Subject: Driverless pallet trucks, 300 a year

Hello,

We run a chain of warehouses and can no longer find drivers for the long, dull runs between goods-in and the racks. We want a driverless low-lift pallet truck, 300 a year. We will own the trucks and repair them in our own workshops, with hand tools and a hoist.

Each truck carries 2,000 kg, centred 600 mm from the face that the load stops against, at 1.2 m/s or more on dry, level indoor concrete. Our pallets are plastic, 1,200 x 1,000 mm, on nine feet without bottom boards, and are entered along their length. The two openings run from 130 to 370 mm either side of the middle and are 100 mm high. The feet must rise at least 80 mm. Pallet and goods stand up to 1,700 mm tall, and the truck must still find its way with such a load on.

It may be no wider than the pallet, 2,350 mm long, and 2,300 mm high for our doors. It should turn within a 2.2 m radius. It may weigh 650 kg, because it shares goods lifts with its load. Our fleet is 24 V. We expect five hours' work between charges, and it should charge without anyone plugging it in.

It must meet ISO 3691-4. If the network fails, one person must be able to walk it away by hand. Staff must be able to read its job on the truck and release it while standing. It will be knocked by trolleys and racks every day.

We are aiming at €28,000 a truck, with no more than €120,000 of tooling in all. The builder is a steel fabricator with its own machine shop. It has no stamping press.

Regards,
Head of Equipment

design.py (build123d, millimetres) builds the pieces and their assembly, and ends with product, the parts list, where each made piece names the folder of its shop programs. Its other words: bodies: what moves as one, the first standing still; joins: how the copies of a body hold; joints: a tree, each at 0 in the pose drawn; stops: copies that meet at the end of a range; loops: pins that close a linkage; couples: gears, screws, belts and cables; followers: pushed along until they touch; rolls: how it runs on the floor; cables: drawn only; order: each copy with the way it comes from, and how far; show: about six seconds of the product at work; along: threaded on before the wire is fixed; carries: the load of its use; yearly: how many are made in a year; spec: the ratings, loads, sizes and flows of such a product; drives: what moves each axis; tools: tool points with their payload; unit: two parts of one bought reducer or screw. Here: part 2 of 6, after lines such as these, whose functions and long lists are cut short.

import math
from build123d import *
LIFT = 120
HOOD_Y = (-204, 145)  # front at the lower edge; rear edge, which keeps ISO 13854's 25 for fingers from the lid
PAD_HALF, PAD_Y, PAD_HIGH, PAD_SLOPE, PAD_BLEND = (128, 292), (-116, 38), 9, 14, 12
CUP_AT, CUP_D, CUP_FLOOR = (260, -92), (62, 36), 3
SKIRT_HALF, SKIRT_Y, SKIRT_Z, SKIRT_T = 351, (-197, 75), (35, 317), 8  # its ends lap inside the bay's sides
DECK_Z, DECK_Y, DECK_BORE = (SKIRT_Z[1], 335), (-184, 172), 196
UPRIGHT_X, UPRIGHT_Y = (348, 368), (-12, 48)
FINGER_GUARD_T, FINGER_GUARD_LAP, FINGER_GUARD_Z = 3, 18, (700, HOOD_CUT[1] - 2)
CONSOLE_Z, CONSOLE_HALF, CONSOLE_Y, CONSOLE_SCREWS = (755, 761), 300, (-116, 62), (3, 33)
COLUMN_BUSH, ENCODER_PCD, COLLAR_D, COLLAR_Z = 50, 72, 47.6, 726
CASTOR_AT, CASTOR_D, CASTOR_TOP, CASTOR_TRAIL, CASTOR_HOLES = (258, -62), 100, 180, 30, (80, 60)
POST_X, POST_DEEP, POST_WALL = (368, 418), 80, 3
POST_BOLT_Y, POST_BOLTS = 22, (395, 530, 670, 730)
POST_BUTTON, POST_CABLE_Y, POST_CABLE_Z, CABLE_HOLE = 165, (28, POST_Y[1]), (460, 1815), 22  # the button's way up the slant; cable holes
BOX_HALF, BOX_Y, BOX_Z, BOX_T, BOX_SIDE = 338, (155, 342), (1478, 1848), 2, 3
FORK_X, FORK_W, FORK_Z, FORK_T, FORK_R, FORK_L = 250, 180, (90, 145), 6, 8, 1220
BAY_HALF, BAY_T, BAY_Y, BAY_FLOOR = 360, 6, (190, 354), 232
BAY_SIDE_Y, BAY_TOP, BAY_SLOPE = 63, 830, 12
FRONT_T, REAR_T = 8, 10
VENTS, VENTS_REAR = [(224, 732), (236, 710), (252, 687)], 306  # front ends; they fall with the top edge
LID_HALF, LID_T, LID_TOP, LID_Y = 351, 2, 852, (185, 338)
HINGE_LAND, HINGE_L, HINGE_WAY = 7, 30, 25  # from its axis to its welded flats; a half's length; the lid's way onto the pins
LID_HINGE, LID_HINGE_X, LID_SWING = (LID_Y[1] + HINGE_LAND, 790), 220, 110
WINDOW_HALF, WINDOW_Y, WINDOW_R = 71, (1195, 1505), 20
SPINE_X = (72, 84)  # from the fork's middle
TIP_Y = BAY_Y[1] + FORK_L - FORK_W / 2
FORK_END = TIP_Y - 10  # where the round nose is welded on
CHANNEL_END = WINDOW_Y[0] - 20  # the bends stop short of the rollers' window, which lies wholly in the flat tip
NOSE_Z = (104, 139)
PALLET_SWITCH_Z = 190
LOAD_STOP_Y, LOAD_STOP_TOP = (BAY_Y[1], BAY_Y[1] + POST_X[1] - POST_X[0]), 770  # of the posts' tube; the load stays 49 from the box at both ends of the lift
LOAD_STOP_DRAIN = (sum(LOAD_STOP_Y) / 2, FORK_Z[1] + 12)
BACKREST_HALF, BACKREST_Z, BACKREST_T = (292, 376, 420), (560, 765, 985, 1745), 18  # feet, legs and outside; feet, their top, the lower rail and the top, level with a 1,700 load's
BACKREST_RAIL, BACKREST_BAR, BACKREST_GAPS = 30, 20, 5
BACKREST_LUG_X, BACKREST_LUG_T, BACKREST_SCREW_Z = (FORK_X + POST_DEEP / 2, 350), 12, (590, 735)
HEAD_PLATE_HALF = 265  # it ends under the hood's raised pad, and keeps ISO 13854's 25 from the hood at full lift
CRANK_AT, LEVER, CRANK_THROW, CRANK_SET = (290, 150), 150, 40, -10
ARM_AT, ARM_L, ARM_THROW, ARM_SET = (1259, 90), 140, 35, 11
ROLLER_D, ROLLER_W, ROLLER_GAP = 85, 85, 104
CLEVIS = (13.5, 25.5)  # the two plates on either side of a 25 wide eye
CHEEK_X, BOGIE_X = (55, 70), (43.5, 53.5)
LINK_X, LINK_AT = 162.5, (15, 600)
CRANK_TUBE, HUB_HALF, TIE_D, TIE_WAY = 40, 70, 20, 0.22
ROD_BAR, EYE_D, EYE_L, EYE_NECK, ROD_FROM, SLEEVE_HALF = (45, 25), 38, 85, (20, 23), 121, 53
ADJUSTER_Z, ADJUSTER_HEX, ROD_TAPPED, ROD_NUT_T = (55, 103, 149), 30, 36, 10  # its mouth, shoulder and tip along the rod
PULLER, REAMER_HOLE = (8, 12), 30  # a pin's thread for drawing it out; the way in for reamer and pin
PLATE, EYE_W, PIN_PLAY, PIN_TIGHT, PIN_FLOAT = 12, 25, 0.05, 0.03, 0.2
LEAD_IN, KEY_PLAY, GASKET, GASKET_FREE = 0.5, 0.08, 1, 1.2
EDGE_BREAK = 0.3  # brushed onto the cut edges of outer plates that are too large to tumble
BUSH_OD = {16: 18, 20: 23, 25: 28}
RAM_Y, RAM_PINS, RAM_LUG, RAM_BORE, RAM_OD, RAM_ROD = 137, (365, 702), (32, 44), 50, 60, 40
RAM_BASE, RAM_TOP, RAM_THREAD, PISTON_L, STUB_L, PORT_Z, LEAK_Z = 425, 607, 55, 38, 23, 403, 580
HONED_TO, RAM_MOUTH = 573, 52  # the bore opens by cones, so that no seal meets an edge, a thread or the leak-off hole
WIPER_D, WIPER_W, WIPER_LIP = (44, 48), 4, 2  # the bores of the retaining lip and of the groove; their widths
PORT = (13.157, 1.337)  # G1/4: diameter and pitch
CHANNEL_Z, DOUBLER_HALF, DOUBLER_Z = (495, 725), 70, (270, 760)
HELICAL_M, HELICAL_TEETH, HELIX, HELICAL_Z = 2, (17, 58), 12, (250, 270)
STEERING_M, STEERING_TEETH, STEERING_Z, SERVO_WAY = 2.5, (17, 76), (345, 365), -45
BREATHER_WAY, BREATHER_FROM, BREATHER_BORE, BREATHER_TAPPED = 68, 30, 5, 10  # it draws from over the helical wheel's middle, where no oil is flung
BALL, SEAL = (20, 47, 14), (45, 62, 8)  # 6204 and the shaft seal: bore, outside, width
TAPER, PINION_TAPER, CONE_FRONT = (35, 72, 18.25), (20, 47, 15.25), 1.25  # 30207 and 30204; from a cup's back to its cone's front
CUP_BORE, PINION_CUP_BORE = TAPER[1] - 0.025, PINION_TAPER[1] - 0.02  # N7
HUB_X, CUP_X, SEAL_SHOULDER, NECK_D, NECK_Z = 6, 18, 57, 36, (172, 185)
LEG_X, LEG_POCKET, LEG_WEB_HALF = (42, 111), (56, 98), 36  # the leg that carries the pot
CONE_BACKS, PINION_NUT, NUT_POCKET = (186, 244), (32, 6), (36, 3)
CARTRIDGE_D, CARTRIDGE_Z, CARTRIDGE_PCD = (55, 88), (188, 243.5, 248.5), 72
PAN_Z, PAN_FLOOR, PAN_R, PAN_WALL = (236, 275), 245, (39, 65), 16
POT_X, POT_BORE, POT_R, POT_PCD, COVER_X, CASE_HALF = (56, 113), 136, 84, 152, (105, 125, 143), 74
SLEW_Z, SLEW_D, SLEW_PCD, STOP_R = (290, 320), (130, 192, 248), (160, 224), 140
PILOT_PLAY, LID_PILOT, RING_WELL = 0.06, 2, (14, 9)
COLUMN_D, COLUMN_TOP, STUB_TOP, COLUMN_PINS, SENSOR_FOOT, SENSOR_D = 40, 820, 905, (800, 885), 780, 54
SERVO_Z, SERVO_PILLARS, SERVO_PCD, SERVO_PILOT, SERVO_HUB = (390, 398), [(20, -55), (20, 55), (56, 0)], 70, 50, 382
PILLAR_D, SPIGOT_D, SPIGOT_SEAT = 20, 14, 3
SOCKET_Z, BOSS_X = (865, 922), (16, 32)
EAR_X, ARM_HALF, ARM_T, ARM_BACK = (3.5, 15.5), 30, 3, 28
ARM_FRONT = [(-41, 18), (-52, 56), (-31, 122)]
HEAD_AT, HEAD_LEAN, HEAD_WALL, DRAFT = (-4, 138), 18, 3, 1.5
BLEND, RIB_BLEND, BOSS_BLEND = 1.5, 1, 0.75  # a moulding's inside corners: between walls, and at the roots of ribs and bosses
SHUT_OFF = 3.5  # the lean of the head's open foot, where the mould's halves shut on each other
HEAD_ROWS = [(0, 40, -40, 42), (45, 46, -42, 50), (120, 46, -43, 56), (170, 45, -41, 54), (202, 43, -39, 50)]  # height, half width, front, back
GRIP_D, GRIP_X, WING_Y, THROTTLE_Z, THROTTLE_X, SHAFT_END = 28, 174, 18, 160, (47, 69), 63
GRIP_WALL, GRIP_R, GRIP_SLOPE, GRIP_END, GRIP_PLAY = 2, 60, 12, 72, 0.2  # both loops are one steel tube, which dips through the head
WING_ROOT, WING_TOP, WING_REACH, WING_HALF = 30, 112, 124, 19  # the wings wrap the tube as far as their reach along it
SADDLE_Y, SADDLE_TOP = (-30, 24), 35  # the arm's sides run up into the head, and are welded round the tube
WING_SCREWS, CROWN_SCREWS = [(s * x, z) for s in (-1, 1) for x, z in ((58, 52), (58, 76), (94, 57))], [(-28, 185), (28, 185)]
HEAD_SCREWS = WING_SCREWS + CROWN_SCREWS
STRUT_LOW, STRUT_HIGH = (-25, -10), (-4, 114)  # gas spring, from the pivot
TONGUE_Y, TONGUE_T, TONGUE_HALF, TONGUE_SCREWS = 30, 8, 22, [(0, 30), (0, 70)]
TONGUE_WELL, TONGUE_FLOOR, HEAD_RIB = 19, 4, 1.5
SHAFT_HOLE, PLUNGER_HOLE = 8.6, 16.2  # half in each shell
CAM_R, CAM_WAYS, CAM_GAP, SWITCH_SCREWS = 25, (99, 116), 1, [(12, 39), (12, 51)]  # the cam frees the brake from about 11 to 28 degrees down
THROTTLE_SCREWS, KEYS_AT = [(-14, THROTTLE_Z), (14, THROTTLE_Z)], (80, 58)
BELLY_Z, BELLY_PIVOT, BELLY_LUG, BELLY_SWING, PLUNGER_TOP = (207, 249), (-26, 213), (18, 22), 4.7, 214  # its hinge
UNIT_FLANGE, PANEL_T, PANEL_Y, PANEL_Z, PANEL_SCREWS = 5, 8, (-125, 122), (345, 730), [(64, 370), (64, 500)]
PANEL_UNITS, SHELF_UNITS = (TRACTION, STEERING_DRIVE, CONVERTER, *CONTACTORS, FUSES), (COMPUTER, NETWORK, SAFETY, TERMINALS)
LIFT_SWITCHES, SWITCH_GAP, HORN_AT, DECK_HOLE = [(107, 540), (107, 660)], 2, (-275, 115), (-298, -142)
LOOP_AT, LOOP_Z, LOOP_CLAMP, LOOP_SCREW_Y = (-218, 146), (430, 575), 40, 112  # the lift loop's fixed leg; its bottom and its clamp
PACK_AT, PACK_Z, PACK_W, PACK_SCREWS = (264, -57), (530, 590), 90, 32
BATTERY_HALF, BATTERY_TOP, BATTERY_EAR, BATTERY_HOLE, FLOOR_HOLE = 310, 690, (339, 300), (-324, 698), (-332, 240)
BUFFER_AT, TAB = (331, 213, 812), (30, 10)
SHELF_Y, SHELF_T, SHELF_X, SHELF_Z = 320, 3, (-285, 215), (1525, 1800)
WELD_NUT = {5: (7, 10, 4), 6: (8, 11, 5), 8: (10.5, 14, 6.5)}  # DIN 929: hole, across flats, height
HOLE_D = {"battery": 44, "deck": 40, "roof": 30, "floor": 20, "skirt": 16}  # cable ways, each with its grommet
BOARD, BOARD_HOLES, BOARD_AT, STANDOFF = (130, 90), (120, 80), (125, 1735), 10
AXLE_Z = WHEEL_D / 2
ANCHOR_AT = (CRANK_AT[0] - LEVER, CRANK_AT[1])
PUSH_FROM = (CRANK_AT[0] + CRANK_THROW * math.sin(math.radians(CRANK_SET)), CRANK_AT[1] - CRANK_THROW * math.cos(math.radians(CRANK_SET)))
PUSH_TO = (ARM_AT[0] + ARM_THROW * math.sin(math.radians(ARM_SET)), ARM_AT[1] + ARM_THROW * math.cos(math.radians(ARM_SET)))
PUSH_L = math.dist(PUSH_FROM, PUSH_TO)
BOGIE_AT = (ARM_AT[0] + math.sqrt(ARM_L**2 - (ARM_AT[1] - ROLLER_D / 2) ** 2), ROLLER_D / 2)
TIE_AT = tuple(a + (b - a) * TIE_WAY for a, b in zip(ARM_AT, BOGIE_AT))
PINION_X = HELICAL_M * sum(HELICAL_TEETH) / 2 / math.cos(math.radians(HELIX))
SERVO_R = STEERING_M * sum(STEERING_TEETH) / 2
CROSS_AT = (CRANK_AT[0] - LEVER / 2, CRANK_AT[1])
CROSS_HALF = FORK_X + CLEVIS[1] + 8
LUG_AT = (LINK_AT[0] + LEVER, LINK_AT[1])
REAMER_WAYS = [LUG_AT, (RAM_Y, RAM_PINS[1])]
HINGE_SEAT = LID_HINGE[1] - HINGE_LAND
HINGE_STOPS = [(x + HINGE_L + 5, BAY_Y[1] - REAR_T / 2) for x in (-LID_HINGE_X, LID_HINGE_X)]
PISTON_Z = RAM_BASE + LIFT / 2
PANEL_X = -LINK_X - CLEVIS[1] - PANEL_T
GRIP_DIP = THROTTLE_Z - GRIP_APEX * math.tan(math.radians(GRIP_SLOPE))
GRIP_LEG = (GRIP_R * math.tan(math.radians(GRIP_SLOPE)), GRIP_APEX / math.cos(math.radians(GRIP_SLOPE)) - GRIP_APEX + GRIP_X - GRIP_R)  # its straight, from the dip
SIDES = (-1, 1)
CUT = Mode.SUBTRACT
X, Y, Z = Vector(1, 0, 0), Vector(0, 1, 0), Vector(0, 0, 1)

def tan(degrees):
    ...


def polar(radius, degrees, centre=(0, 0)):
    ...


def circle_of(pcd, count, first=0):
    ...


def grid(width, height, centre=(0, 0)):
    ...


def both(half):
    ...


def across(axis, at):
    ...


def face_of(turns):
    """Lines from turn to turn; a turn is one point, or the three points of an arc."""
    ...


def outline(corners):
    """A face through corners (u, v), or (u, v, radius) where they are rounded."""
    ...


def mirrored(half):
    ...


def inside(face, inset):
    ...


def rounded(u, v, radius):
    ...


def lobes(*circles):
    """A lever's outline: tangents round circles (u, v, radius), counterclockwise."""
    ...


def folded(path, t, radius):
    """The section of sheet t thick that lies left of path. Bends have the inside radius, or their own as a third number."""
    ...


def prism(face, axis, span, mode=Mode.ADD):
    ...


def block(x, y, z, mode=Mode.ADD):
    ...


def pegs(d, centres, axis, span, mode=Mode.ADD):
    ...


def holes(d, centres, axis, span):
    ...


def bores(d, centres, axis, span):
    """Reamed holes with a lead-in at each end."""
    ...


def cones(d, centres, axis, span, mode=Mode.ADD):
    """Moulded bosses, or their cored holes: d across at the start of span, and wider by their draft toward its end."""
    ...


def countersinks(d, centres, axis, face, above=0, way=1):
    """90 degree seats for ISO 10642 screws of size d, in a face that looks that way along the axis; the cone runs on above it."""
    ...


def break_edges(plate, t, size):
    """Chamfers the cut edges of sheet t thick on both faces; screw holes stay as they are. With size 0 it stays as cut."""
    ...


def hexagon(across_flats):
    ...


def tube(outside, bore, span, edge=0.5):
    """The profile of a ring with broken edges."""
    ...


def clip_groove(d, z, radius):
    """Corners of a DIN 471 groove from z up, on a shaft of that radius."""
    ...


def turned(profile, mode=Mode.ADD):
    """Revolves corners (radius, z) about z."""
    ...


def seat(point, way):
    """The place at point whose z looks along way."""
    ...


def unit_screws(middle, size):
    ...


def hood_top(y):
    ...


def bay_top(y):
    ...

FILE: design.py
def make_bay_side(edge=EDGE_BREAK):
    rear, low = BAY_Y[1], FORK_Z[0]
    with BuildPart() as side:
        prism(outline([(BAY_SIDE_Y, low + 18), (135, low + 18), (150, low), (rear, low), (rear, bay_top(rear), 22), (165, BAY_TOP, 100), (BAY_SIDE_Y, BAY_TOP, 20)]), "X", (0, BAY_T))
        for y, z in VENTS:
            prism(lobes((y, z, 4), (VENTS_REAR, z - (VENTS_REAR - y) * tan(BAY_SLOPE), 4)), "X", (0, BAY_T), CUT)
        holes(REAMER_HOLE, REAMER_WAYS, "X", (0, BAY_T))  # ways in for reamer and pins, plugged afterwards
        break_edges(side, BAY_T, edge)
    return side.part


def make_bay_rear(edge=EDGE_BREAK):
    """The load's flat back wall. The hinges lie in notches of its top edge, and the open lid leans on that edge."""
    wall, past = (BAY_Y[1] - REAR_T, BAY_Y[1]), LID_SWING - 90
    top = LID_HINGE[1] + HINGE_LAND / math.cos(math.radians(past)) - (BAY_Y[1] - LID_HINGE[0]) * tan(past)
    with BuildPart() as rear:
        block(both(BAY_HALF - BAY_T), wall, (FORK_Z[0], top))
        for x in both(LID_HINGE_X):
            block((x - HINGE_L - 5, x + HINGE_L + HINGE_WAY + 5), wall, (HINGE_SEAT, top), CUT)
        holes(5, HINGE_STOPS, "Z", (HINGE_SEAT - 12, HINGE_SEAT))
        for s in SIDES:  # spines and push rods pass under it
            block((s * FORK_X - SPINE_X[1], s * FORK_X + SPINE_X[1]), wall, (FORK_Z[0], FORK_Z[1] - FORK_T - FORK_R), CUT)
            prism(rounded((s * FORK_X - 76, s * FORK_X + 76), (FORK_Z[0] + 10, FORK_Z[1] - FORK_T), 3), "Y", wall, CUT)
        holes(18, [(0, PALLET_SWITCH_Z)], "Y", wall)
        break_edges(rear, REAR_T, edge)
    return rear.part


def lid_top(y):
    return LID_TOP - (y - LID_Y[0]) * tan(BAY_SLOPE)


def make_lid(edge=EDGE_BREAK):
    with BuildPart() as lid:
        prism(folded([(LID_Y[1], LID_HINGE[1] - 4), (LID_Y[1], lid_top(LID_Y[1])), (LID_Y[0], LID_TOP), (LID_Y[0], LID_HINGE[1])], LID_T, 4), "X", both(LID_HALF))
        break_edges(lid, LID_T, edge)
    return lid.part


def make_lid_end():
    a, b, drop = LID_Y[0] + 13, LID_Y[1] - 10, LID_T / math.cos(math.radians(BAY_SLOPE))
    with BuildPart() as end:
        prism(outline([(a, lid_top(a) - 34), (b, LID_HINGE[1] + 2), (b, lid_top(b) - drop), (a, lid_top(a) - drop)]), "X", (0, LID_T))
    return end.part


def make_load_stop():
    """Stands on a fork's heel, and holds the load off the gantry."""
    section = rounded(both(POST_DEEP / 2), LOAD_STOP_Y, 2 * POST_WALL)
    with BuildPart() as stop:
        prism(section, "Z", (FORK_Z[1], LOAD_STOP_TOP))
        prism(inside(section, POST_WALL), "Z", (FORK_Z[1], LOAD_STOP_TOP), CUT)
        holes(7, [LOAD_STOP_DRAIN], "X", both(POST_DEEP / 2))
    return stop.part


BACKREST_SCREWS = [(s * sum(BACKREST_LUG_X) / 2, z) for s in SIDES for z in BACKREST_SCREW_Z]


def make_backrest_lug():
    rear = LOAD_STOP_Y[1] - BACKREST_T
    wall = (rear - BACKREST_LUG_T, rear)
    with BuildPart() as lug:
        block(both((BACKREST_LUG_X[1] - BACKREST_LUG_X[0]) / 2), wall, BACKREST_Z[:2])
        holes(8, [(0, z) for z in BACKREST_SCREW_Z], "Y", wall)
    return lug.part


def make_backrest(edge=EDGE_BREAK):
    """Flush with the load stops, and slim enough to pass behind the box. The lid swings open between its legs."""
    (foot, leg, outside), (low, step, sill, top) = BACKREST_HALF, BACKREST_Z
    wall, pitch = (LOAD_STOP_Y[1] - BACKREST_T, LOAD_STOP_Y[1]), (2 * leg + BACKREST_BAR) / BACKREST_GAPS
    with BuildPart() as backrest:
        prism(mirrored([(leg, sill, 20), (leg, step, 20), (foot, step, 5), (foot, low, 5), (outside, low, 20), (outside, top, 40)]), "Y", wall)
        for k in range(BACKREST_GAPS):
            x = k * pitch - leg
            prism(rounded((x, x + pitch - BACKREST_BAR), (sill + BACKREST_RAIL, top - BACKREST_RAIL), 10), "Y", wall, CUT)
        break_edges(backrest, BACKREST_T, edge)
        holes(9, BACKREST_SCREWS, "Y", wall)
        countersinks(8, BACKREST_SCREWS, "Y", wall[1])
    return backrest.part


def make_fork(edge=EDGE_BREAK):
    """A channel whose two sides run on, flat, under the tip."""
    h, (low, top), relief = FORK_W / 2, FORK_Z, CHANNEL_END + FORK_T
    under, bend = top - FORK_T, top - FORK_T - FORK_R
    side = outline([(CHANNEL_END, low), (FORK_END, low), (FORK_END, under), (relief, under), (relief, bend), (CHANNEL_END, bend)])
    with BuildPart() as fork:
        prism(folded([(h, low), (h, top), (-h, top), (-h, low)], FORK_T, FORK_R), "Y", (BAY_Y[1], CHANNEL_END))
        for x in (-h, h - FORK_T):
            prism(side, "X", (x, x + FORK_T))
        holes(40, [ARM_AT], "X", both(h))  # room for the arm's pin
        break_edges(fork, FORK_T, edge)
    return fork.part


def tip_outline(inset, start=FORK_END):
    r = FORK_W / 2 - inset
    return face_of([(Vector(r, start),), (Vector(r, TIP_Y), Vector(0, TIP_Y + r), Vector(-r, TIP_Y)), (Vector(-r, start),)])


def make_fork_tip(edge=EDGE_BREAK):
    with BuildPart() as tip:
        prism(tip_outline(0, CHANNEL_END), "Z", (FORK_Z[1] - FORK_T, FORK_Z[1]))
        prism(rounded(both(WINDOW_HALF), WINDOW_Y, WINDOW_R), "Z", FORK_Z, CUT)
        break_edges(tip, FORK_T, edge)
    return tip.part


def make_fork_nose():
    with BuildPart() as nose:
        prism(tip_outline(0), "Z", NOSE_Z)
        prism(tip_outline(FORK_T), "Z", NOSE_Z, CUT)
        holes(12, [(0, sum(NOSE_Z) / 2)], "Y", (TIP_Y, TIP_Y + FORK_W))
    return nose.part


# Tiller: the arm's pieces are drawn about the pivot, the head's about its foot


BOOT_Z = (hood_top(65) + PAD_HIGH + 1.5, SOCKET_Z[1])


def boot_inside():
    low, top = BOOT_Z
    return [(36.2, top), (36.3, top - 14), (41, top - 17), (41.5, low + 42), (48, low + 36), (60.9, low + 4), (61, low)]


def make_boot():
    low, top = BOOT_Z
    with BuildPart() as boot:
        turned([(65, low), (65, low + 5), (52, low + 36), (55, low + 38), (55, low + 42), (45, low + 45), (45, top - 9), (50, top - 6), (50, top), *boot_inside()])
    return boot.part


def head_point(y, z):
    """A point of the head, seen from the pivot."""
    a, b = polar(y, HEAD_LEAN), polar(z, HEAD_LEAN + 90)
    return HEAD_AT[0] + a[0] + b[0], HEAD_AT[1] + a[1] + b[1]


def make_arm_half(side=1):
    """Two halves are welded along the back. Each ends in a saddle for the grip."""
    h, (lip, bulge, neck), bend = ARM_HALF, ARM_FRONT, ARM_BACK - 2 * ARM_T - 3
    top, horns = head_point(SADDLE_Y[1], 0), [head_point(y, SADDLE_TOP) for y in SADDLE_Y[::-1]]
    saddle = (GRIP_D + GRIP_PLAY) / 2
    floor = GRIP_DIP + (h - ARM_T) * tan(GRIP_SLOPE) - GRIP_D / 2 / math.cos(math.radians(GRIP_SLOPE))
    with BuildPart() as half:
        prism(folded([(h, bulge[0] - 1), (h, ARM_BACK), (0, ARM_BACK)], ARM_T, 4), "Z", (-30, horns[0][1]))
        prism(outline([(ARM_BACK, -30), (ARM_BACK, top[1]), top, *horns, head_point(SADDLE_Y[0], 0), (neck[0] - 0.5, neck[1]), (bulge[0] - 0.5, bulge[1], 6), lip, (-22, -30, 24), (bend, -30)]), "X", (0, h), Mode.INTERSECT)
        prism(lobes(*[(*head_point(0, z), saddle) for z in (floor + saddle, SADDLE_TOP + saddle)]), "X", (0, h), CUT)
        holes(28.3, [(0, 0)], "X", (0, h))
        holes(6.2, [STRUT_HIGH], "X", (0, h))
        if side < 0:
            mirror(about=Plane.YZ, mode=Mode.REPLACE)
        else:
            holes(3.5, SWITCH_SCREWS, "Y", (ARM_BACK - ARM_T, ARM_BACK))
    return half.part


def make_tiller_front():
    with BuildPart() as front:
        prism(folded(ARM_FRONT[::-1], ARM_T, 4), "X", both(ARM_HALF - ARM_T))
    return front.part


def on_grip(along, above=0):
    """A point (x, z) of the head, from the grip's right leg."""
    return polar(above, GRIP_SLOPE + 90, polar(along, GRIP_SLOPE, (0, GRIP_DIP)))


def make_grip():
    """Takes the hands' load straight into the arm; the shells only carry the switches."""
    corners = [(GRIP_END, THROTTLE_Z), (GRIP_X - GRIP_R, THROTTLE_Z), (GRIP_X, THROTTLE_Z - GRIP_R), on_grip(GRIP_LEG[1]), on_grip(GRIP_LEG[0])]
    with BuildPart() as grip:
        with BuildLine(Plane.XZ) as path:
            for s in SIDES:
                end, top, outer, foot, root = ((s * x, z) for x, z in corners)
                Line(end, top)
                ThreePointArc(top, outer, foot)
                Line(foot, root)
            RadiusArc(root, (-root[0], root[1]), GRIP_R)
        with BuildSketch(Plane.YZ.offset(GRIP_END)):
            with Locations((0, THROTTLE_Z)):
                Circle(GRIP_D / 2)
                Circle(GRIP_D / 2 - GRIP_WALL, mode=CUT)
        sweep(path=path.wire())
    return grip.part


def off_parting(edges):
    return edges.filter_by(lambda e: abs(e.center().Y) > 1)


def head_half(side, inset):
    """The back (1) or the front (-1) half of the head as a solid, inset from its outer face."""
    sections = []
    for z, half, front, back in HEAD_ROWS:
        wide, deep = half - inset, (back if side > 0 else -front) - inset
        sections.append(Plane.XY.offset(z) * mirrored([(wide, 0), (wide - deep * tan(DRAFT), side * deep, 20 - inset)]))
    with BuildPart() as body:
        loft(sections)
        split(bisect_by=Plane((0, 0, HEAD_ROWS[-1][0] - inset), z_dir=(0, side * tan(DRAFT), 1)), keep=Keep.BOTTOM)
        if inset:
            fillet(off_parting(body.faces().sort_by(Axis.Z)[-1].edges()), BLEND)
        else:
            split(bisect_by=Plane((0, 0, 0), z_dir=(0, -side * tan(SHUT_OFF), 1)))
    with BuildPart() as wing:
        foot = (WING_ROOT, GRIP_DIP + WING_ROOT * tan(GRIP_SLOPE) - WING_HALF / math.cos(math.radians(GRIP_SLOPE)))
        plan = outline([foot, on_grip(WING_REACH, -WING_HALF), on_grip(WING_REACH, WING_HALF), (WING_ROOT, WING_TOP)])
        extrude(across("Y", 0) * inside(plan, inset), amount=WING_Y - inset, dir=side * Y, taper=2 * DRAFT)
        fillet(wing.faces().sort_by(Axis.Y)[-1 if side > 0 else 0].edges().filter_by(lambda e: e.center().X > WING_ROOT + 10), 7 - inset)
    with BuildPart() as half:
        add([body.part, wing.part, wing.part.mirror(Plane.YZ)])
        fillet(off_parting(half.edges(Select.NEW)), BLEND + inset)
    return half.part


def head_wells(side):
    """Where screws go in from outside, or tall bosses are cored out: the holes, their width, and the depth of their floors."""
    return [(TONGUE_SCREWS, TONGUE_WELL, TONGUE_Y + TONGUE_FLOOR), (THROTTLE_SCREWS, 9, 19), (CROWN_SCREWS, 6, WING_Y)] if side > 0 else [(HEAD_SCREWS, 8, -HEAD_WALL)]


def head_outside(side):
    with BuildPart() as outside:
        add(head_half(side, 0))
        for centres, d, floor in head_wells(side):
            cones(d, centres, "Y", (floor, side * 70), CUT)
    return outside.part


def head_shell(side, outside):
    tip, root = HEAD_RIB / 2, HEAD_RIB / 2 + 30 * tan(0.75)
    roots = lambda edges: off_parting(edges).filter_by(lambda e: abs(e.center().Y - TONGUE_Y) > 0.01)
    with BuildPart() as room:
        add(head_half(side, HEAD_WALL))
        if side > 0:
            for _, z in TONGUE_SCREWS:  # ribs from wall to wall lie across the tongue
                prism(outline([(TONGUE_Y, z - tip), (TONGUE_Y + 30, z - root), (TONGUE_Y + 30, z + root), (TONGUE_Y, z + tip)]), "X", both(THROTTLE_X[0]), CUT)
                fillet(roots(room.edges(Select.NEW)), RIB_BLEND)
        for centres, d, floor in head_wells(side):
            cones(d + 5, centres, "Y", (floor - side * (TONGUE_FLOOR if d == TONGUE_WELL else HEAD_WALL), side * 70), CUT)
            fillet(roots(room.edges(Select.NEW)), BOSS_BLEND)
        if side > 0:
            cones(7, HEAD_SCREWS, "Y", (0, WING_Y), CUT)
            fillet(roots(room.edges(Select.NEW)), BOSS_BLEND)
    with BuildPart() as shell:
        add(outside)
        add(room.part, mode=CUT)
        holes(SHAFT_HOLE, [(0, THROTTLE_Z)], "X", both(THROTTLE_X[0]))
        holes(PLUNGER_HOLE, [(0, 0)], "Z", (HEAD_ROWS[-1][0] - 10, HEAD_ROWS[-1][0]))
        (x, z), (u, v) = on_grip(WING_REACH), polar(1, GRIP_SLOPE)
        with Locations(*[seat((s * x, 0, z), (s * u, 0, v)) for s in SIDES]):  # each wing's tip closes round the grip
            Cylinder((GRIP_D + GRIP_PLAY) / 2, 6 * HEAD_WALL, mode=CUT)
    return shell.part


def make_tiller_head():
    with BuildPart() as head:
        add(head_shell(1, head_outside(1)))
        holes(2.8, HEAD_SCREWS, "Y", (0, WING_Y - HEAD_WALL))
        holes(6.6, TONGUE_SCREWS, "Y", (TONGUE_Y, TONGUE_Y + TONGUE_FLOOR))
        holes(4.5, THROTTLE_SCREWS, "Y", (16, 19))
        holes(12.4, [(s * KEYS_AT[0], KEYS_AT[1]) for s in SIDES], "Y", (0, WING_Y))  # lift and lower keys
    return head.part


HORN_KEY = both(18.5), (THROTTLE_Z + 3.5, THROTTLE_Z + 20.5)  # its window


def head_cover_outside():
    """With the two lugs of the belly button's hinge; the button's front rim rests on their steps."""
    (y, z), foot, root = BELLY_PIVOT, BELLY_Z[0], HEAD_ROWS[-1][0] - HEAD_WALL + 0.5
    with BuildPart() as lug:
        prism(outline([(0, root), (0, z + 6), (y - 5, z + 5, 4), (y - 5, foot), (y - 9, foot), (y - 12, foot - 0.05), (y - 12, root)]), "X", BELLY_LUG)
        for s, x in zip(SIDES, BELLY_LUG):
            split(bisect_by=Plane((x, 0, 0), z_dir=(s, -tan(0.5), 0)), keep=Keep.BOTTOM)
    with BuildPart() as outside:
        add([head_outside(-1), lug.part, lug.part.mirror(Plane.YZ)])
    return outside.part


def head_cover_moulding():
    with BuildPart() as cover:
        add(head_shell(-1, head_cover_outside()))
        holes(4, HEAD_SCREWS, "Y", (-HEAD_WALL, 0))
        prism(rounded(*HORN_KEY, 3), "Y", (-60, -30), CUT)
    return cover.part


def make_head_cover():
    with BuildPart() as cover:
        add(head_cover_moulding())
        holes(4.2, [BELLY_PIVOT], "X", both(BELLY_LUG[1]))
    return cover.part


def belly_dome(inset):
    foot, top = BELLY_Z
    with BuildPart() as dome:
        prism(outline([(-38 + inset, foot), (50 - inset, foot), (49 - inset, top - 6 - inset, 22 - inset), (-24 + inset, top - inset, 30 - inset)]), "X", both(41))
        for s in SIDES:
            split(bisect_by=Plane((s * (41 - inset), 0, foot), z_dir=(s, 0, tan(DRAFT))), keep=Keep.BOTTOM)
        fillet([e for e in dome.edges() if abs(e.center().X) > 1 and e.center().Z > foot + 1], 13 - inset)
    return dome.part


def belly_moulding():
    """The dome, with two ribs that take the hinge's pin and a post that presses the switch."""
    (foot, top), rib = BELLY_Z, BELLY_LUG[1] + 0.3
    with BuildPart() as within:
        for s in SIDES:
            prism(outline([(s * rib, foot), (s * (rib + 2.4), foot), (s * (rib + 2.8), top), (s * (rib - 0.4), top)]), "Y", (-40, BELLY_PIVOT[0] + 10))
        split(bisect_by=Plane((0, BELLY_PIVOT[0] + 8, foot), z_dir=(0, 1, -tan(DRAFT))), keep=Keep.BOTTOM)
        cones(3.4, [(0, 0)], "Z", (PLUNGER_TOP, top))
        add(belly_dome(HEAD_WALL / 2), mode=Mode.INTERSECT)
    with BuildPart() as button:
        add(belly_dome(0))
        add(belly_dome(HEAD_WALL), mode=CUT)
        add(within.part)
        fillet(button.edges(Select.NEW).filter_by(lambda e: e.center().Z > foot + 1), RIB_BLEND)
    return button.part


def make_belly_button():
    """A flap, hinged at its front, so that a push anywhere on it works the switch."""
    with BuildPart() as button:
        add(belly_moulding())
        holes(3.9, [BELLY_PIVOT], "X", both(45))
    return button.part


def throttle_body(inset):
    plan = outline([(21, -21, 20), (21, 8, 10), (62, 38, 5), (0, 25, 60), (-62, 38, 5), (-21, 8, 10), (-21, -21, 20)])
    with BuildPart() as body:
        extrude(across("X", THROTTLE_X[0]) * inside(plan, inset), amount=THROTTLE_X[1] - THROTTLE_X[0] - inset, dir=X, taper=1)
        fillet(body.faces().sort_by(Axis.X)[-1].edges(), 3 - inset)
        if not inset:
            cones(6.2, [(0, 0)], "X", (SHAFT_END + 2.5, THROTTLE_X[1]), CUT)  # the screw's seat
    return body.part


def make_throttle():
    """A thumb wing on each side of the head. Its hole has a flat, and a screw clamps it to the end of the shaft."""
    with BuildPart() as throttle:
        add(throttle_body(0))
        add(throttle_body(2.5), mode=CUT)
        cones(12, [(0, 0)], "X", (THROTTLE_X[0], THROTTLE_X[1] - 2.5))
        with BuildSketch(across("X", THROTTLE_X[0])) as seat_of_shaft:
            Circle(4.2)
            split(bisect_by=Plane.XZ.offset(-3.2))
        extrude(seat_of_shaft.sketch, amount=SHAFT_END - THROTTLE_X[0], taper=0.5, mode=CUT)
        cones(3.4, [(0, 0)], "X", (SHAFT_END + 2.5, SHAFT_END), CUT)
        cones(6.2, [(0, 0)], "X", (SHAFT_END + 2.5, THROTTLE_X[1]), CUT)
    return throttle.part


# Drive frame inside. Plates across x are drawn about their own middle plane.

THICK = both(PLATE / 2)
SLEW_INNER, SLEW_OUTER = circle_of(SLEW_PCD[0], 8, 22.5), circle_of(SLEW_PCD[1], 6)
SERVO = Rot(0, 0, SERVO_WAY) * Pos(SERVO_R, 0, 0)
PILLARS = [tuple((SERVO * Pos(*p)).position)[:2] for p in SERVO_PILLARS]
CONSOLE_BOLTS = [(s * sum(UPRIGHT_X) / 2, y) for s in SIDES for y in CONSOLE_SCREWS]
PACK_BOLTS = [(PACK_AT[0] + s * PACK_SCREWS, sum(PACK_Z) / 2) for s in SIDES]


def ear():
    return [(UPRIGHT_X[1], UPRIGHT_Y[0]), (UPRIGHT_X[1], UPRIGHT_Y[1])]


def deck_blank():
    with BuildPart() as blank:
        prism(mirrored([(UPRIGHT_X[0], DECK_Y[0], 64), (UPRIGHT_X[0], UPRIGHT_Y[0]), *ear(), (335, UPRIGHT_Y[1], 8), (335, DECK_Y[1], 20)]), "Z", DECK_Z)
        holes(DECK_BORE, [(0, 0)], "Z", DECK_Z)
        holes(9, SLEW_OUTER, "Z", DECK_Z)
        holes(8, [*PILLARS, HORN_AT], "Z", DECK_Z)
        holes(HOLE_D["deck"], [DECK_HOLE], "Z", DECK_Z)
    return blank.part


def make_deck():
    """The seats of the slewing ring and of the servo's pillars are milled after welding."""
    with BuildPart() as deck:
        add(deck_blank())
        break_edges(deck, DECK_Z[1] - DECK_Z[0], EDGE_BREAK)
        holes(SLEW_D[2] + PILOT_PLAY, [(0, 0)], "Z", (DECK_Z[0], SLEW_Z[1]))
        holes(SPIGOT_D, PILLARS, "Z", (DECK_Z[1] - SPIGOT_SEAT, DECK_Z[1]))
    return deck.part


def make_bulkhead(edge=EDGE_BREAK):
    with BuildPart() as bulkhead:
        block(both(FORK_X - EYE_W / 2), (DECK_Y[1] - 8, DECK_Y[1]), (210, DECK_Z[0]))
        break_edges(bulkhead, 8, edge)
    return bulkhead.part


def make_web():
    """Hangs under the deck; the crank stands on its bush."""
    with BuildPart() as web:
        prism(lobes((*ANCHOR_AT, 26), (DECK_Y[1] - 5, DECK_Z[0] - 5, 5), (50, DECK_Z[0] - 5, 5)), "X", both(EYE_W / 2))
        bores(BUSH_OD[20], [ANCHOR_AT], "X", both(EYE_W / 2))
    return web.part


def make_upright(edge=EDGE_BREAK):
    wide = both((UPRIGHT_X[1] - UPRIGHT_X[0]) / 2)
    with BuildPart() as upright:
        block(wide, UPRIGHT_Y, (DECK_Z[1], CONSOLE_Z[0]))
        holes(10, [(POST_BOLT_Y, z) for z in POST_BOLTS], "X", wide)
        holes(CABLE_HOLE + 6, [(POST_CABLE_Y[0], POST_CABLE_Z[0])], "X", wide)
        holes(REAMER_HOLE - 4, [LINK_AT], "X", wide)
        holes(8, [(0, y) for y in CONSOLE_SCREWS], "Z", (CONSOLE_Z[0] - 17, CONSOLE_Z[0]))
        break_edges(upright, wide[1] - wide[0], edge)
    return upright.part


def make_finger_guard():
    """Carries the hood's side on downward, so that the rising bay side passes no edge."""
    (low, top), rear, step = FINGER_GUARD_Z, HOOD_Y[1], (UPRIGHT_Y[1] + 2, CONSOLE_Z[0] - 2)
    front = UPRIGHT_Y[1] - FINGER_GUARD_LAP
    with BuildPart() as guard:
        prism(outline([(front, low), (step[0], low), (rear, top - 35, 10), (rear, top, 3), (step[0], top), step, (front, step[1])]), "X", both(FINGER_GUARD_T / 2))
    return guard.part


def make_tower_plate():
    top = LINK_AT[1] + 24
    with BuildPart() as tower:
        prism(outline([(UPRIGHT_Y[0], DECK_Z[1]), (84, DECK_Z[1]), (84, 520, 30), (42, top, 20), (UPRIGHT_Y[0], top, 20)]), "X", THICK)
        bores(20, [LINK_AT], "X", THICK)
        holes(8, PANEL_SCREWS, "X", THICK)
    return tower.part


def make_pump_brace():
    wall = (UPRIGHT_Y[0], UPRIGHT_Y[0] + 8)
    with BuildPart() as brace:
        block((LINK_X + CLEVIS[1], UPRIGHT_X[0]), wall, (PACK_Z[0] - 20, PACK_Z[1] - 8))
        holes(9, PACK_BOLTS, "Y", wall)
        holes(26, [(PACK_AT[0], sum(PACK_Z) / 2)], "Y", wall)
    return brace.part


def make_ram_lug():
    top = RAM_PINS[0] + 25
    with BuildPart() as lug:
        prism(outline([(RAM_Y - 32, DECK_Z[1]), (RAM_Y + 32, DECK_Z[1]), (RAM_Y + 25, top, 20), (RAM_Y - 25, top, 20)]), "X", THICK)
        bores(25, [(RAM_Y, RAM_PINS[0])], "X", THICK)
    return lug.part


def make_castor_seat():
    with BuildPart() as bracket:
        prism(folded([(-72, DECK_Z[0]), (-72, CASTOR_TOP), (SKIRT_HALF - SKIRT_T - CASTOR_AT[0], CASTOR_TOP)], 8, 10), "Y", both(50))
        holes(8, grid(*CASTOR_HOLES), "Z", (CASTOR_TOP, CASTOR_TOP + 8))
    return bracket.part


def make_steering_stop():
    with BuildPart() as stop:
        pegs(20, [(0, 0)], "Z", (SLEW_Z[0] + 4, DECK_Z[0]))
    return stop.part


def make_console():
    with BuildPart() as console:
        prism(mirrored([(CONSOLE_HALF, CONSOLE_Y[0], 20), (CONSOLE_HALF, UPRIGHT_Y[0], 8), *ear(), (CONSOLE_HALF, UPRIGHT_Y[1]), (CONSOLE_HALF - 30, CONSOLE_Y[1])]), "Z", CONSOLE_Z)
        bores(COLUMN_BUSH, [(0, 0)], "Z", CONSOLE_Z)
        holes(10, CONSOLE_BOLTS, "Z", CONSOLE_Z)  # wide, so that the bush finds its place on the column first
        holes(6, [(s * CUP_AT[0], CUP_AT[1]) for s in SIDES], "Z", CONSOLE_Z)
        holes(4.5, circle_of(ENCODER_PCD, 3), "Z", CONSOLE_Z)
    return console.part


def make_column_bush():
    bore, plug, (low, top) = COLUMN_D / 2 + 0.2, COLUMN_BUSH / 2 + 0.05, CONSOLE_Z
    with BuildPart() as bush:
        turned([(bore + 1, low), (plug - 1, low), (plug, low + 1), (plug, top), (29, top), (29, top + 13), (28, top + 14), (bore + 1, top + 14), (bore, top + 13), (bore, low + 1)])
    return bush.part


def make_electric_panel():
    wall = (PANEL_X, PANEL_X + PANEL_T)
    with BuildPart() as panel:
        prism(rounded(PANEL_Y, PANEL_Z, 8), "X", wall)
        holes(9, PANEL_SCREWS, "X", wall)
        holes(36, [LINK_AT], "X", wall)
        holes(12, LIFT_SWITCHES, "X", wall)
        holes(5, [(-u, v) for unit in PANEL_UNITS for u, v in unit_screws(*unit)] + [(LOOP_SCREW_Y, LOOP_Z[1])], "X", wall)
    return panel.part


SHELF_SCREWS = [p for unit in SHELF_UNITS for p in unit_screws(*unit)]

def make_equipment_shelf():
    back, wall = BOX_Y[1] - BOX_T, (SHELF_Y, SHELF_Y + SHELF_T)
    with BuildPart() as shelf:
        prism(folded([(back, SHELF_Z[1]), (SHELF_Y, SHELF_Z[1]), (SHELF_Y, SHELF_Z[0]), (back, SHELF_Z[0])], SHELF_T, 3), "X", SHELF_X)
        holes(WELD_NUT[5][0], SHELF_SCREWS, "Y", wall)
        holes(3, grid(*BOARD_HOLES, BOARD_AT), "Y", wall)
    return shelf.part


def make_io_board():
    with BuildPart() as board:
        prism(rounded(both(BOARD[0] / 2), both(BOARD[1] / 2), 3), "Z", (0, 1.6))
        holes(3.2, grid(*BOARD_HOLES), "Z", (0, 1.6))
    return board.part


# Fork frame inside


def make_bay_front(edge=EDGE_BREAK):
    with BuildPart() as front:
        prism(folded([(BAY_Y[0], BUFFER_AT[2] + 2), (BAY_Y[0], BAY_FLOOR), (BAY_Y[1] - REAR_T, BAY_FLOOR)], FRONT_T, 15), "X", both(BAY_HALF - BAY_T))
        holes(HOLE_D["battery"], [BATTERY_HOLE], "Y", (BAY_Y[0], BAY_Y[0] + FRONT_T))
        holes(HOLE_D["floor"], [FLOOR_HOLE], "Z", (BAY_FLOOR, BAY_FLOOR + FRONT_T))
        break_edges(front, FRONT_T, edge)
    return front.part


def make_bay_tab():
    with BuildPart() as tab:
        block(both(TAB[0] / 2), both(TAB[0] / 2), (-TAB[1], 0))
        holes(8, [(0, 0)], "Z", (-TAB[1], 0))
    return tab.part


def make_spine(edge=EDGE_BREAK):
    """Runs inside the fork from the crank's pin to the wheel arm's."""
    heel, rear, (y, z), top = CRANK_AT[0] - 35, BAY_Y[1] - REAR_T, ARM_AT, FORK_Z[1] - FORK_T - FORK_R
    with BuildPart() as spine:
        prism(outline([(heel, BAY_FLOOR), (heel, z, 35), (y - 90, z, 30), (y - 15, z - 20, 30), (y + 28, z - 20, 24), (y + 28, top, 6), (rear, top), (rear, BAY_FLOOR)]), "X", THICK)
        break_edges(spine, PLATE, edge)
        bores(25, [CRANK_AT, ARM_AT], "X", THICK)
    return spine.part


def make_ram_cheek():
    low, top = CHANNEL_Z
    with BuildPart() as cheek:
        prism(outline([(BAY_Y[0], low), (BAY_Y[0], top), (RAM_Y - 27, top), (RAM_Y - 27, top - 65, 30), (BAY_Y[0] - 20, low)]), "X", THICK)
        bores(25, [(RAM_Y, RAM_PINS[1])], "X", THICK)
    return cheek.part


def make_head_plate(edge=EDGE_BREAK):
    with BuildPart() as head:
        prism(mirrored([(RAM_LUG[1] + 10, RAM_Y - 27, 20), (LINK_X, BAY_Y[0] - 50), (HEAD_PLATE_HALF, BAY_Y[0] - 12), (HEAD_PLATE_HALF, BAY_Y[0])]), "Z", (CHANNEL_Z[1], CHANNEL_Z[1] + PLATE))
        break_edges(head, PLATE, edge)
    return head.part


def make_ram_doubler():
    """Backs the bay's front behind the cheeks, and spreads their couple over its height."""
    with BuildPart() as doubler:
        prism(rounded(both(DOUBLER_HALF), DOUBLER_Z, 40), "Y", (BAY_Y[0] + FRONT_T, BAY_Y[0] + FRONT_T + PLATE))
    return doubler.part


def make_link_lug():
    y, z = LUG_AT
    with BuildPart() as lug:
        prism(outline([(BAY_Y[0], z - 38), (BAY_Y[0], z + 38), (y - 21, z + 18, 18), (y - 21, z - 18, 18)]), "X", THICK)
        bores(20, [LUG_AT], "X", THICK)
    return lug.part


# Lift linkage


def make_pin(d, grip, tight=True):
    """A ground pin with a circlip groove on each side of its grip. Its upper seat is pressed into one plate, so that it can't turn there; large ones have a puller thread."""
    r, seat_r = (d - PIN_PLAY) / 2, (d + PIN_TIGHT) / 2
    groove = clip_groove(d, grip / 2 + PIN_FLOAT, r)
    end = groove[-1][1] + max(d / 8, 1.5)
    half = [*groove, (r, end - 0.5), (r - 0.5, end), (0, end)]
    upper = [(r, grip / 2 - PLATE - 0.4), (seat_r, grip / 2 - PLATE), (seat_r, groove[0][1]), *half[1:]] if tight else half
    with BuildPart() as pin:
        turned([(u, -z) for u, z in half[::-1]] + upper)
        if d > 16:
            holes(PULLER[0], [(0, 0)], "Z", (end - PULLER[1], end))
    return pin.part


def make_rod_pin():
    """Pressed into one cheek, and flush with both: the spines keep it in."""
    (r, seat_r), (step, end) = ((25 + fit) / 2 for fit in (-PIN_PLAY, PIN_TIGHT)), CHEEK_X
    with BuildPart() as pin:
        turned([(0, -end), (r - LEAD_IN, -end), (r, LEAD_IN - end), (r, step - 0.4), (seat_r, step), (seat_r, end - LEAD_IN), (seat_r - LEAD_IN, end), (0, end)])
    return pin.part


def make_upper_link():
    with BuildPart() as link:
        prism(lobes((*LINK_AT, 20), (*LUG_AT, 20)), "X", both(EYE_W / 2))
        bores(BUSH_OD[20], [LINK_AT, LUG_AT], "X", both(EYE_W / 2))
    return link.part


def make_crank_plate():
    with BuildPart() as plate:
        prism(lobes((*ANCHOR_AT, 22), (*PUSH_FROM, 22), (*CRANK_AT, 31), (*CROSS_AT, 32)), "X", THICK)
        holes(CRANK_TUBE + 0.4, [CRANK_AT, CROSS_AT], "X", THICK)
        bores(20, [ANCHOR_AT], "X", THICK)
        bores(25, [PUSH_FROM], "X", THICK)
    return plate.part


def make_crank_hub():
    """Both hubs are faced, and bored in line, after the crank is welded."""
    with BuildPart() as hub:
        pegs(CRANK_TUBE, [(0, 0)], "Z", both(HUB_HALF))
        bores(BUSH_OD[25], [(0, 0)], "Z", both(HUB_HALF))
    return hub.part


def make_tube(outside, wall, span):
    with BuildPart() as length:
        pegs(outside, [(0, 0)], "Z", span)
        holes(outside - 2 * wall, [(0, 0)], "Z", span)
    return length.part


def make_cross_tube():
    return make_tube(CRANK_TUBE, 5, both(CROSS_HALF))


def rod_stud(root, tip):
    """The profile of an M20 x 1.5 stud with its relief."""
    thread, neck = root + EYE_NECK[1] - EYE_NECK[0], 8.8
    return [(neck, root), (neck, thread), (10, thread), (10, tip - 1.2), (neck, tip), (0, tip)]


def eye_flank():
    """The corner of the eye's shoulder, and the point where its flank runs into the round."""
    corner = (9.5, EYE_NECK[0])
    return corner, polar(EYE_D / 2, math.degrees(math.atan2(corner[1], corner[0]) - math.acos(EYE_D / 2 / math.hypot(*corner))))


def make_rod_eye():
    """Screws into the adjuster, M20 x 1.5."""
    (a, b), (u, v) = eye_flank()
    with BuildPart() as eye:
        prism(face_of([(Vector(a, b),), (Vector(-a, b),), (Vector(-u, v), Vector(0, -EYE_D / 2), Vector(u, v))]), "X", both(EYE_W / 2))
        turned([(0, EYE_NECK[0]), *rod_stud(EYE_NECK[0], EYE_L)])
        bores(BUSH_OD[25], [(0, 0)], "X", both(EYE_W / 2))
    return eye.part


def make_rod_adjuster():
    """A turnbuckle, right-handed on the eye and left-handed in the push rod. It is turned from under the raised fork with all pins in place; a sixth of a turn moves the fork's tip by 2."""
    mouth, shoulder, tip = ADJUSTER_Z
    with BuildPart() as adjuster:
        prism(hexagon(ADJUSTER_HEX), "Z", (mouth, shoulder))
        turned([(0, shoulder), *rod_stud(shoulder, tip)])
        holes(20, [(0, 0)], "Z", (mouth, mouth + ROD_TAPPED))
    return adjuster.part


def make_push_rod():
    """Flat bar, coped to its sleeve. It takes 37 kN at the rated load and 53 at the relief valve, and buckles at 90."""
    with BuildPart() as rod:
        block(both(ROD_BAR[0] / 2), both(ROD_BAR[1] / 2), (ROD_FROM, PUSH_L))
        holes(EYE_D, [(0, PUSH_L)], "X", both(ROD_BAR[0]))
        holes(20, [(0, 0)], "Z", (ROD_FROM, ROD_FROM + ROD_TAPPED))
    return rod.part


def make_rod_sleeve():
    return make_spacer(EYE_D, BUSH_OD[25], both(SLEEVE_HALF))


def make_arm_cheek():
    wide = both((CHEEK_X[1] - CHEEK_X[0]) / 2)
    with BuildPart() as cheek:
        prism(lobes((*ARM_AT, 20), (*BOGIE_AT, 20), (*PUSH_TO, 20)), "X", wide)
        bores(BUSH_OD[25], [ARM_AT], "X", wide)
        bores(25, [PUSH_TO], "X", wide)
        bores(16, [BOGIE_AT], "X", wide)
        holes(TIE_D + 0.4, [TIE_AT], "X", wide)
    return cheek.part


def make_arm_tie():
    with BuildPart() as tie:
        pegs(TIE_D, [(0, 0)], "Z", both(CHEEK_X[1] - 3))
    return tie.part


def make_bogie_plate():
    wide, axles = both((BOGIE_X[1] - BOGIE_X[0]) / 2), both(ROLLER_GAP / 2)
    with BuildPart() as plate:
        prism(lobes(*[(y, 0, 18) for y in axles]), "X", wide)
        bores(20, [(y, 0) for y in axles], "X", wide)
        bores(BUSH_OD[16], [(0, 0)], "X", wide)
        holes(5, [(0, y) for y in axles], "Z", both(18))
    return plate.part


def make_roller_axle():
    with BuildPart() as axle:
        turned(tube(BALL[0] - 0.02, 0, both(BOGIE_X[1]), 0.8))
        holes(5, [(0, z) for z in both(sum(BOGIE_X) / 2)], "X", both(BALL[0]))
    return axle.part


# Lift cylinder, single acting

BARREL_Z = (RAM_BASE - 8, RAM_TOP)
RAM_STOP = RAM_BASE + LIFT + PISTON_L  # the head's nose ends the stroke
RAM_END = RAM_TOP + 19
WIPER_Z = (RAM_END - WIPER_LIP - WIPER_W, RAM_END - WIPER_LIP)


def make_ram_base():
    r, plug, low = RAM_OD / 2, RAM_BORE / 2 - 0.05, RAM_PINS[0] - 25
    with BuildPart() as base:
        turned([(0, low), (r - 2, low), (r, low + 2), (r, BARREL_Z[0]), (plug, BARREL_Z[0]), (plug, RAM_BASE - 1), (plug - 1, RAM_BASE), (0, RAM_BASE)])
        holes(25, [(0, RAM_PINS[0])], "X", both(r))
        holes(PORT[0], [(0, PORT_Z)], "X", (r - 15, r))
        holes(6, [(0, PORT_Z)], "X", (0, r))
        holes(6, [(0, 0)], "Z", (PORT_Z, RAM_BASE))
    return base.part


def make_ram_barrel():
    (low, top), r, bore, mouth, thread = BARREL_Z, RAM_OD / 2, RAM_BORE / 2, RAM_MOUTH / 2, RAM_THREAD / 2
    with BuildPart() as barrel:
        turned([(bore, low), (r - 1, low), (r, low + 1), (r, top - 0.5), (r - 0.5, top), (thread, top), (thread, top - 13), (thread + 0.2, top - 13), (thread + 0.2, top - 16),
                (mouth + 0.8, top - 16), (mouth, top - 18.5), (mouth, HONED_TO + 4), (bore, HONED_TO)])
        holes(5, [(0, LEAK_Z)], "Y", (-r, 0))
    return barrel.part


def make_ram_head():
    """M55 x 1.5, with grooves for the O-ring, the rod seal and the wiper. It goes onto the rod from the piston's end."""
    r, nose, thread, bore, top = RAM_OD / 2, RAM_MOUTH / 2 - 0.05, RAM_THREAD / 2, RAM_ROD / 2 + 0.05, RAM_TOP
    outside = [(nose - 0.5, RAM_STOP), (nose, RAM_STOP + 0.5), (nose, RAM_STOP + 1.5), (24.4, RAM_STOP + 1.5), (24.4, RAM_STOP + 4.3), (nose, RAM_STOP + 4.3), (nose, top - 14), (thread, top - 12.5),
               (thread, top - 3), (nose, top - 3), (nose, top), (r, top), (r, RAM_END - 1), (r - 1, RAM_END)]
    (lip, groove), (floor, roof) = (d / 2 for d in WIPER_D), WIPER_Z
    inside = [(lip, RAM_END), (lip, roof), (groove, roof), (groove, floor), (bore, floor), (bore, top + 10), (25, top + 10), (25, top + 2.5), (bore, top + 2.5), (bore, RAM_STOP + 1), (bore + 1, RAM_STOP)]
    with BuildPart() as head:
        turned(outside + inside)
        for s in SIDES:  # for a hook spanner
            holes(3, [(0, top + 12)], "Y", (s * (r - 3), s * r))
    return head.part


def make_piston():
    r, z, top = RAM_BORE / 2 - 0.1, PISTON_Z, PISTON_Z + PISTON_L
    with BuildPart() as piston:
        turned([(0, z), (r - 1, z), (r, z + 1), (r, z + 4), (20, z + 4), (20, z + 11.5), (r, z + 11.5), (r, z + 17), (23.5, z + 17), (23.5, z + 27), (r, z + 27), (r, top - 1), (r - 1, top),
                (10, top), (10, top - STUB_L - 2), (0, top - STUB_L - 2)])
    return piston.part


def make_ram_rod():
    r, foot, top = RAM_ROD / 2, PISTON_Z + PISTON_L, RAM_PINS[1] + 20
    with BuildPart() as rod:
        turned([(0, foot - STUB_L), (8.8, foot - STUB_L), (10, foot - STUB_L + 1.2), (10, foot - 3), (8.8, foot - 3), (8.8, foot), (r - 1.5, foot), (r, foot + 4), (r, top - 1), (r - 1, top), (0, top)])
        holes(25, [(0, RAM_PINS[1])], "X", both(r))
    return rod.part


# Drive unit. The case is drawn with the wheel straight ahead; what sits on the wheel shaft, along z.

BIG_END = (PINION_X, 0)
LID_SCREWS = [(x, s * y) for x, y in (polar(PAN_R[1] + PAN_WALL / 2, 50, BIG_END), (26, 59), polar(PAN_R[0] + PAN_WALL / 2, 135)) for s in SIDES]
LID_DOWELS = [polar(PAN_R[1] + PAN_WALL / 2, 20, BIG_END), polar(PAN_R[0] + PAN_WALL / 2, 180)]
DOWEL_LINE = math.degrees(math.atan2(LID_DOWELS[0][1] - LID_DOWELS[1][1], LID_DOWELS[0][0] - LID_DOWELS[1][0]))
COVER_SCREWS = circle_of(POT_PCD, 4, 45)
POT_SCREWS = [(y, AXLE_Z + z) for y, z in COVER_SCREWS]
CARTRIDGE_SCREWS, MOTOR_SCREWS = circle_of(CARTRIDGE_PCD, 4, 45), circle_of(SLEW_PCD[0], 4, 45)
LEG_SCREWS = [(PINION_X + x, y) for x, y in CARTRIDGE_SCREWS]
PAN_END = PINION_X + PAN_R[1] + PAN_WALL
BREATHER_INLET = polar(BREATHER_FROM, BREATHER_WAY, BIG_END)
BREATHER = seat((*polar(PAN_R[1] + PAN_WALL, BREATHER_WAY, BIG_END), (PAN_Z[1] + SLEW_Z[0]) / 2), (*polar(1, BREATHER_WAY), 0))
BREATHER_RUN, BREATHER_RISE = PAN_R[1] + PAN_WALL - BREATHER_FROM + BREATHER_BORE, (SLEW_Z[0] - PAN_Z[1]) / 2
MOTOR_PINION = HELICAL_M, HELICAL_TEETH[0], HELICAL_Z, HELIX, 15
HELICAL_WHEEL = HELICAL_M, HELICAL_TEETH[1], HELICAL_Z, -HELIX, 20, (CONE_BACKS[1], HELICAL_Z[0])
STEERING_PINION = STEERING_M, STEERING_TEETH[0], STEERING_Z, 0, 20, (STEERING_Z[1], SERVO_HUB)


def about_axle(profile, mode=Mode.ADD):
    revolve(Plane.XY.offset(AXLE_Z) * outline(profile), axis=Axis((0, 0, AXLE_Z), X), mode=mode)


def pan_outline(grow):
    return lobes((0, 0, PAN_R[0] + grow), (*BIG_END, PAN_R[1] + grow))


def case_outside():
    """Pot, leg and pan as cast, parted at y = 0. The leg is an H in section: its two walls lead the wheel's load into the pan's sides."""
    (inner, outer), under = LEG_X, PAN_Z[0]
    with BuildPart() as pan:
        prism(pan_outline(PAN_WALL), "Z", PAN_Z)
        for s in SIDES:
            split(bisect_by=Plane((0, 0, under), z_dir=(0, -s * tan(DRAFT), 1)))
    side_view = outline([(POT_X[0] + 6, 135), (outer, 135), (outer, under - 8, 10), (outer + 24, under + 4), (inner - 10, under + 4), (inner, under - 4, 8), (inner, 160, 15)])
    with BuildPart() as leg:
        for s in SIDES:
            extrude(across("Y", 0) * side_view, amount=CASE_HALF, dir=s * Y, taper=DRAFT)
            floor, mouth = rounded(LEG_POCKET, (198, under - 1), 8), rounded((LEG_POCKET[0] - 1, LEG_POCKET[1] + 1), (160, under), 9)
            loft([across("Y", s * LEG_WEB_HALF) * floor, across("Y", s * CASE_HALF) * mouth], ruled=True, mode=CUT)
            fillet([f for f in leg.faces().filter_by(Axis.Y) if abs(f.center().Y - s * LEG_WEB_HALF) < 0.01][0].edges(), 5)
        prism(pan_outline(PAN_WALL), "Z", (0, PAN_Z[1]), Mode.INTERSECT)
    with BuildPart() as case:
        about_axle([(HUB_X, 0), (HUB_X, 45), (POT_X[0] - 4, 48, 8), (POT_X[0], POT_R, 8), (POT_X[1], POT_R), (POT_X[1], 0)])
        add([leg.part, pan.part])
        block(both(300), both(CASE_HALF), both(300), Mode.INTERSECT)  # flats for the vise
    return case.part


def pan_room(top):
    with BuildPart() as room:
        prism(pan_outline(0), "Z", (PAN_FLOOR, top))
        fillet(room.faces().sort_by(Axis.Z)[0].edges(), 4)
    return room.part


CUP_MOUTH = CUP_X + TAPER[2]  # beyond it the bore is cast wider, and leads the cup in
POT_ROOM = [(CUP_MOUTH + 4, CUP_BORE / 2 + 2), (POT_X[0] + 7, CUP_BORE / 2 + 2), (POT_X[0] + 10, POT_BORE / 2 - 2, 5), (COVER_X[0] - 1, POT_BORE / 2 - 2)]
SEAL_LEAD = (1.5 * tan(30), 1.5)  # wide and deep
